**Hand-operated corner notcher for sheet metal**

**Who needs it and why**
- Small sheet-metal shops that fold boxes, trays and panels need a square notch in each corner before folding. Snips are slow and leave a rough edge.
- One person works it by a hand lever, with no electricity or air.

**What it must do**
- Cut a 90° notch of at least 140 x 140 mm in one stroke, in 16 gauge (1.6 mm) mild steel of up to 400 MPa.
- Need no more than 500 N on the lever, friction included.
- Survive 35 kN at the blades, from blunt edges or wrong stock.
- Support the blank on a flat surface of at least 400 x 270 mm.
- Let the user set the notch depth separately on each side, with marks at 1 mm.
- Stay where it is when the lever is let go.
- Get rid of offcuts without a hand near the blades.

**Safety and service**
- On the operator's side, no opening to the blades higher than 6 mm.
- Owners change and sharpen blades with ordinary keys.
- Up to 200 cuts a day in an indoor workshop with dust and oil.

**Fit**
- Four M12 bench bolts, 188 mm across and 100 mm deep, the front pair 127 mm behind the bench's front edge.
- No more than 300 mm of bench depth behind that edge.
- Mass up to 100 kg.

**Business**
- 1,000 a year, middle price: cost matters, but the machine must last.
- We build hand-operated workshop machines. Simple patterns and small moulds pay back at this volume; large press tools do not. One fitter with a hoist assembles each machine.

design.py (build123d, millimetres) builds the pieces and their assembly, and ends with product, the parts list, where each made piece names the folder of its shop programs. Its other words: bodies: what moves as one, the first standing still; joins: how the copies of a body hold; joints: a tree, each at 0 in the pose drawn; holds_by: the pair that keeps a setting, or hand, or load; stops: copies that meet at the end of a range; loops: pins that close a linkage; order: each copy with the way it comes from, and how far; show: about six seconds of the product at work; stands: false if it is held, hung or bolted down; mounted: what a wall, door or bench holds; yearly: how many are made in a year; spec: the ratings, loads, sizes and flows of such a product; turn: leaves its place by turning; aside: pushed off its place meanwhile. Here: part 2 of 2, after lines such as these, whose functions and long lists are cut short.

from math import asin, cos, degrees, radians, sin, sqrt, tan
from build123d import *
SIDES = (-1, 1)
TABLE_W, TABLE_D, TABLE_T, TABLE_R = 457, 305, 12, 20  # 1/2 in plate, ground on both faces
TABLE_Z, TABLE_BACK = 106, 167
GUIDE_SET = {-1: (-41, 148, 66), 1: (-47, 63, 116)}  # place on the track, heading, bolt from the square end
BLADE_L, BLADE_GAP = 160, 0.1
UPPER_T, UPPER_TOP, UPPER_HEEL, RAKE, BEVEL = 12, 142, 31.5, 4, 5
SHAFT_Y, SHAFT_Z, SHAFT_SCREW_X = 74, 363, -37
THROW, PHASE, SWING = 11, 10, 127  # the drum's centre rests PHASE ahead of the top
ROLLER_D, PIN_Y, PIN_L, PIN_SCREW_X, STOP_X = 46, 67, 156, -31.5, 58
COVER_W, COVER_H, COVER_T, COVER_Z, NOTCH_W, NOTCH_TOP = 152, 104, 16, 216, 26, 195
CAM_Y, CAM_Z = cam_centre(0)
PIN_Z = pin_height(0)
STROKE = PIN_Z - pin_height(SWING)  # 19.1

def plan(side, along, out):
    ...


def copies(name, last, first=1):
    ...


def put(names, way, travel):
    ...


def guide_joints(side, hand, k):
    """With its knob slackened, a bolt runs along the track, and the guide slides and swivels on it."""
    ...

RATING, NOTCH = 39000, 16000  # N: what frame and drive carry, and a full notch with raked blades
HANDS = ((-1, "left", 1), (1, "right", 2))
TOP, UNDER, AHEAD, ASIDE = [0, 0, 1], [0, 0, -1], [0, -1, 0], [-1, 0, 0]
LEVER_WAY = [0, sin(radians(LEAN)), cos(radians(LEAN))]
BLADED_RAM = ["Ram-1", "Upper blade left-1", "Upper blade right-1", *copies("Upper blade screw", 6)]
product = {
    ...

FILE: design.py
    "joints": [
        {"name": "lever", "type": "hinge", "on": "frame", "moves": "lever", "at": [0, SHAFT_Y, SHAFT_Z], "axis": [1, 0, 0], "range": [0, SWING]},
        {"name": "ram", "type": "slide", "on": "frame", "moves": "ram", "at": [0, PIN_Y, COVER_Z], "axis": UNDER, "range": [0, STROKE],
         "holds_by": ["Brake pad-1", "Ram-1"]},
        {"name": "links", "type": "hinge", "on": "ram", "moves": "links", "at": [0, PIN_Y, PIN_Z], "axis": [1, 0, 0]},
        {"name": "roller", "type": "hinge", "on": "ram", "moves": "roller", "at": [0, PIN_Y, PIN_Z], "axis": [1, 0, 0]},
        *[joint for hand in HANDS for joint in guide_joints(*hand)],
    ],
    # The links only lift; the cam pushes the ram down through the roller, at the same centres
    "loops": [{"between": ["links", "lever"], "at": [0, CAM_Y, CAM_Z], "axis": [1, 0, 0]}],
    "stops": [
        {"joint": "lever", "at": 0, "between": ["Cam-1", "Head-1"]},
        *({"joint": "lever", "at": SWING, "between": [screw, "Head-1"]} for screw in copies("Stroke screw", 2)),
    ],
    "order": [
        {"put": ["Base-1"]},
        put(copies("Dowel", 2), TOP, 30),
        put(["Lower blade-1"], TOP, 30),
        put(["Lower blade-2"], TOP, 30),
        put(copies("Washer", 6), UNDER, 80),
        put(copies("Lower blade screw", 6), UNDER, 120),
        put(copies("Backing block", 2), TOP, 30),
        put(copies("Block screw", 4), TOP, 40),
        put(copies("Gap screw", 2), [-1, -1, 0], 40),
        put(copies("Gap screw", 4, 3), [1, -1, 0], 40),
        put(["Head-1"], TOP, 60),
        put(copies("Head screw", 4), TOP, 320),
        put(["Rating plate-1"], ASIDE, 60),
        put(copies("Drive pin", 8, 5), ASIDE, 60),
        {"group": "ram", "steps": [
            {"put": ["Ram-1"]},
            put(["Upper blade left-1"], UNDER, 40),
            put(copies("Upper blade screw", 3), [-1, -1, 0], 40),
            put(["Upper blade right-1"], UNDER, 40),
            put(copies("Upper blade screw", 6, 4), [1, -1, 0], 40),
        ]},
        put(["@ram"], AHEAD, 280),
        {"group": "cover", "steps": [{"put": ["Cover-1"]}, *(put([disc], [0, 1, 0], 20) for disc in ("Spring seat-1", "Disc spring-1", "Brake pad-1"))]},
        put(["@cover"], AHEAD, 80),
        put(copies("Cover screw", 6), AHEAD, 60),
        put([*copies("Jack screw", 4), "Brake screw-1"], AHEAD, 60),
        put(copies("Lock nut", 5), AHEAD, 30),
        {**put(["Guard-1"], AHEAD, 240), "turn": {"at": [0, -5, 117], "axis": [1, 0, 0], "angle": 13},
         "aside": {name: [0, 0, -STROKE] for name in BLADED_RAM}},
        put(copies("Guard screw", 2), ASIDE, 80),
        put(copies("Guard screw", 4, 3), [1, 0, 0], 80),
        {"group": "cam", "steps": [
            {"put": ["Cam-1"]},
            put(["Bush-1"], ASIDE, 20),
            put(["Bush-2"], [1, 0, 0], 20),
            put(["Link-1"], ASIDE, 20),
            put(["Link-2"], [1, 0, 0], 20),
        ]},
        put(["@cam"], TOP, 110),
        put(["Cam shaft-1"], ASIDE, 110),
        put(["Shaft set screw-1"], AHEAD, 40),
        {"group": "roller", "steps": [{"put": ["Roller-1"]}, put(["Bush-3"], ASIDE, 20), put(["Bush-4"], [1, 0, 0], 20)]},
        put(["@roller"], AHEAD, 80),
        put(["Roller pin-1"], ASIDE, 170),
        put(["Set screw-1"], AHEAD, 40),
        put(copies("Lock nut", 7, 6), TOP, 80),
        put(copies("Stroke screw", 2), TOP, 120),
        put(["Lever-1"], LEVER_WAY, 60),
        put(["Set screw-2"], ASIDE, 30),
        put(["Grip-1"], LEVER_WAY, 140),
        put(["Table-1"], AHEAD, 240),  # once the blade gap is set
        put(copies("Table screw", 3), TOP, 40),
        put(copies("Scale", 2), TOP, 20),
        put(copies("Drive pin", 4), TOP, 20),
        put(copies("Guide bolt", 2), UNDER, 50),
        put(copies("Guide", 2), TOP, 25),
        put(copies("Guide washer", 2), TOP, 30),
        put(copies("Knob", 2), TOP, 30),
    ],
    "show": [
        {"move": {"left knob": 180, "right knob": 180}, "seconds": 0.5},
        {"move": {"left guide.turn": 45 - GUIDE_SET[-1][1], "right guide.turn": -45 - GUIDE_SET[1][1]}, "seconds": 1.5},
        {"move": {"left knob": 0, "right knob": 0}, "seconds": 0.5},
        {"move": {"lever": SWING}, "seconds": 2},
        {"move": {"lever": 0}, "seconds": 1.5},
    ],
    "stands": False,
    "mounted": ["Base-1"],  # bolted down with the chute's lip at the bench's edge; the centre of mass lies 40 behind it
    "spec": {
        "size": [TABLE_W, 490, 887],
        "grams": 90000,
        "mates": [["Base-1", "holes 188x100"]],
        "work": [{"drive": "lever", "by": "arm", "out": "ram", "travel": 19, "newtons": NOTCH}],
        "loads": [
            {"on": "Ram-1", "newtons": RATING, "way": TOP, "at": [0, UPPER_T, UPPER_TOP]},  # over the blades' tips, where the cut ends
            *({"on": "Ram-1", "newtons": RATING / 2, "way": TOP, "at": [*plan(side, BLADE_L / 2, -UPPER_T / 2), UPPER_TOP]} for side in SIDES),
            *({"on": f"Lower blade-{k}", "newtons": RATING / 2, "way": UNDER, "at": [*plan(side, BLADE_L / 2, 1), TABLE_Z]} for side, _, k in HANDS),
            {"joint": "lever", "newtons": 400},
        ],
    },
}
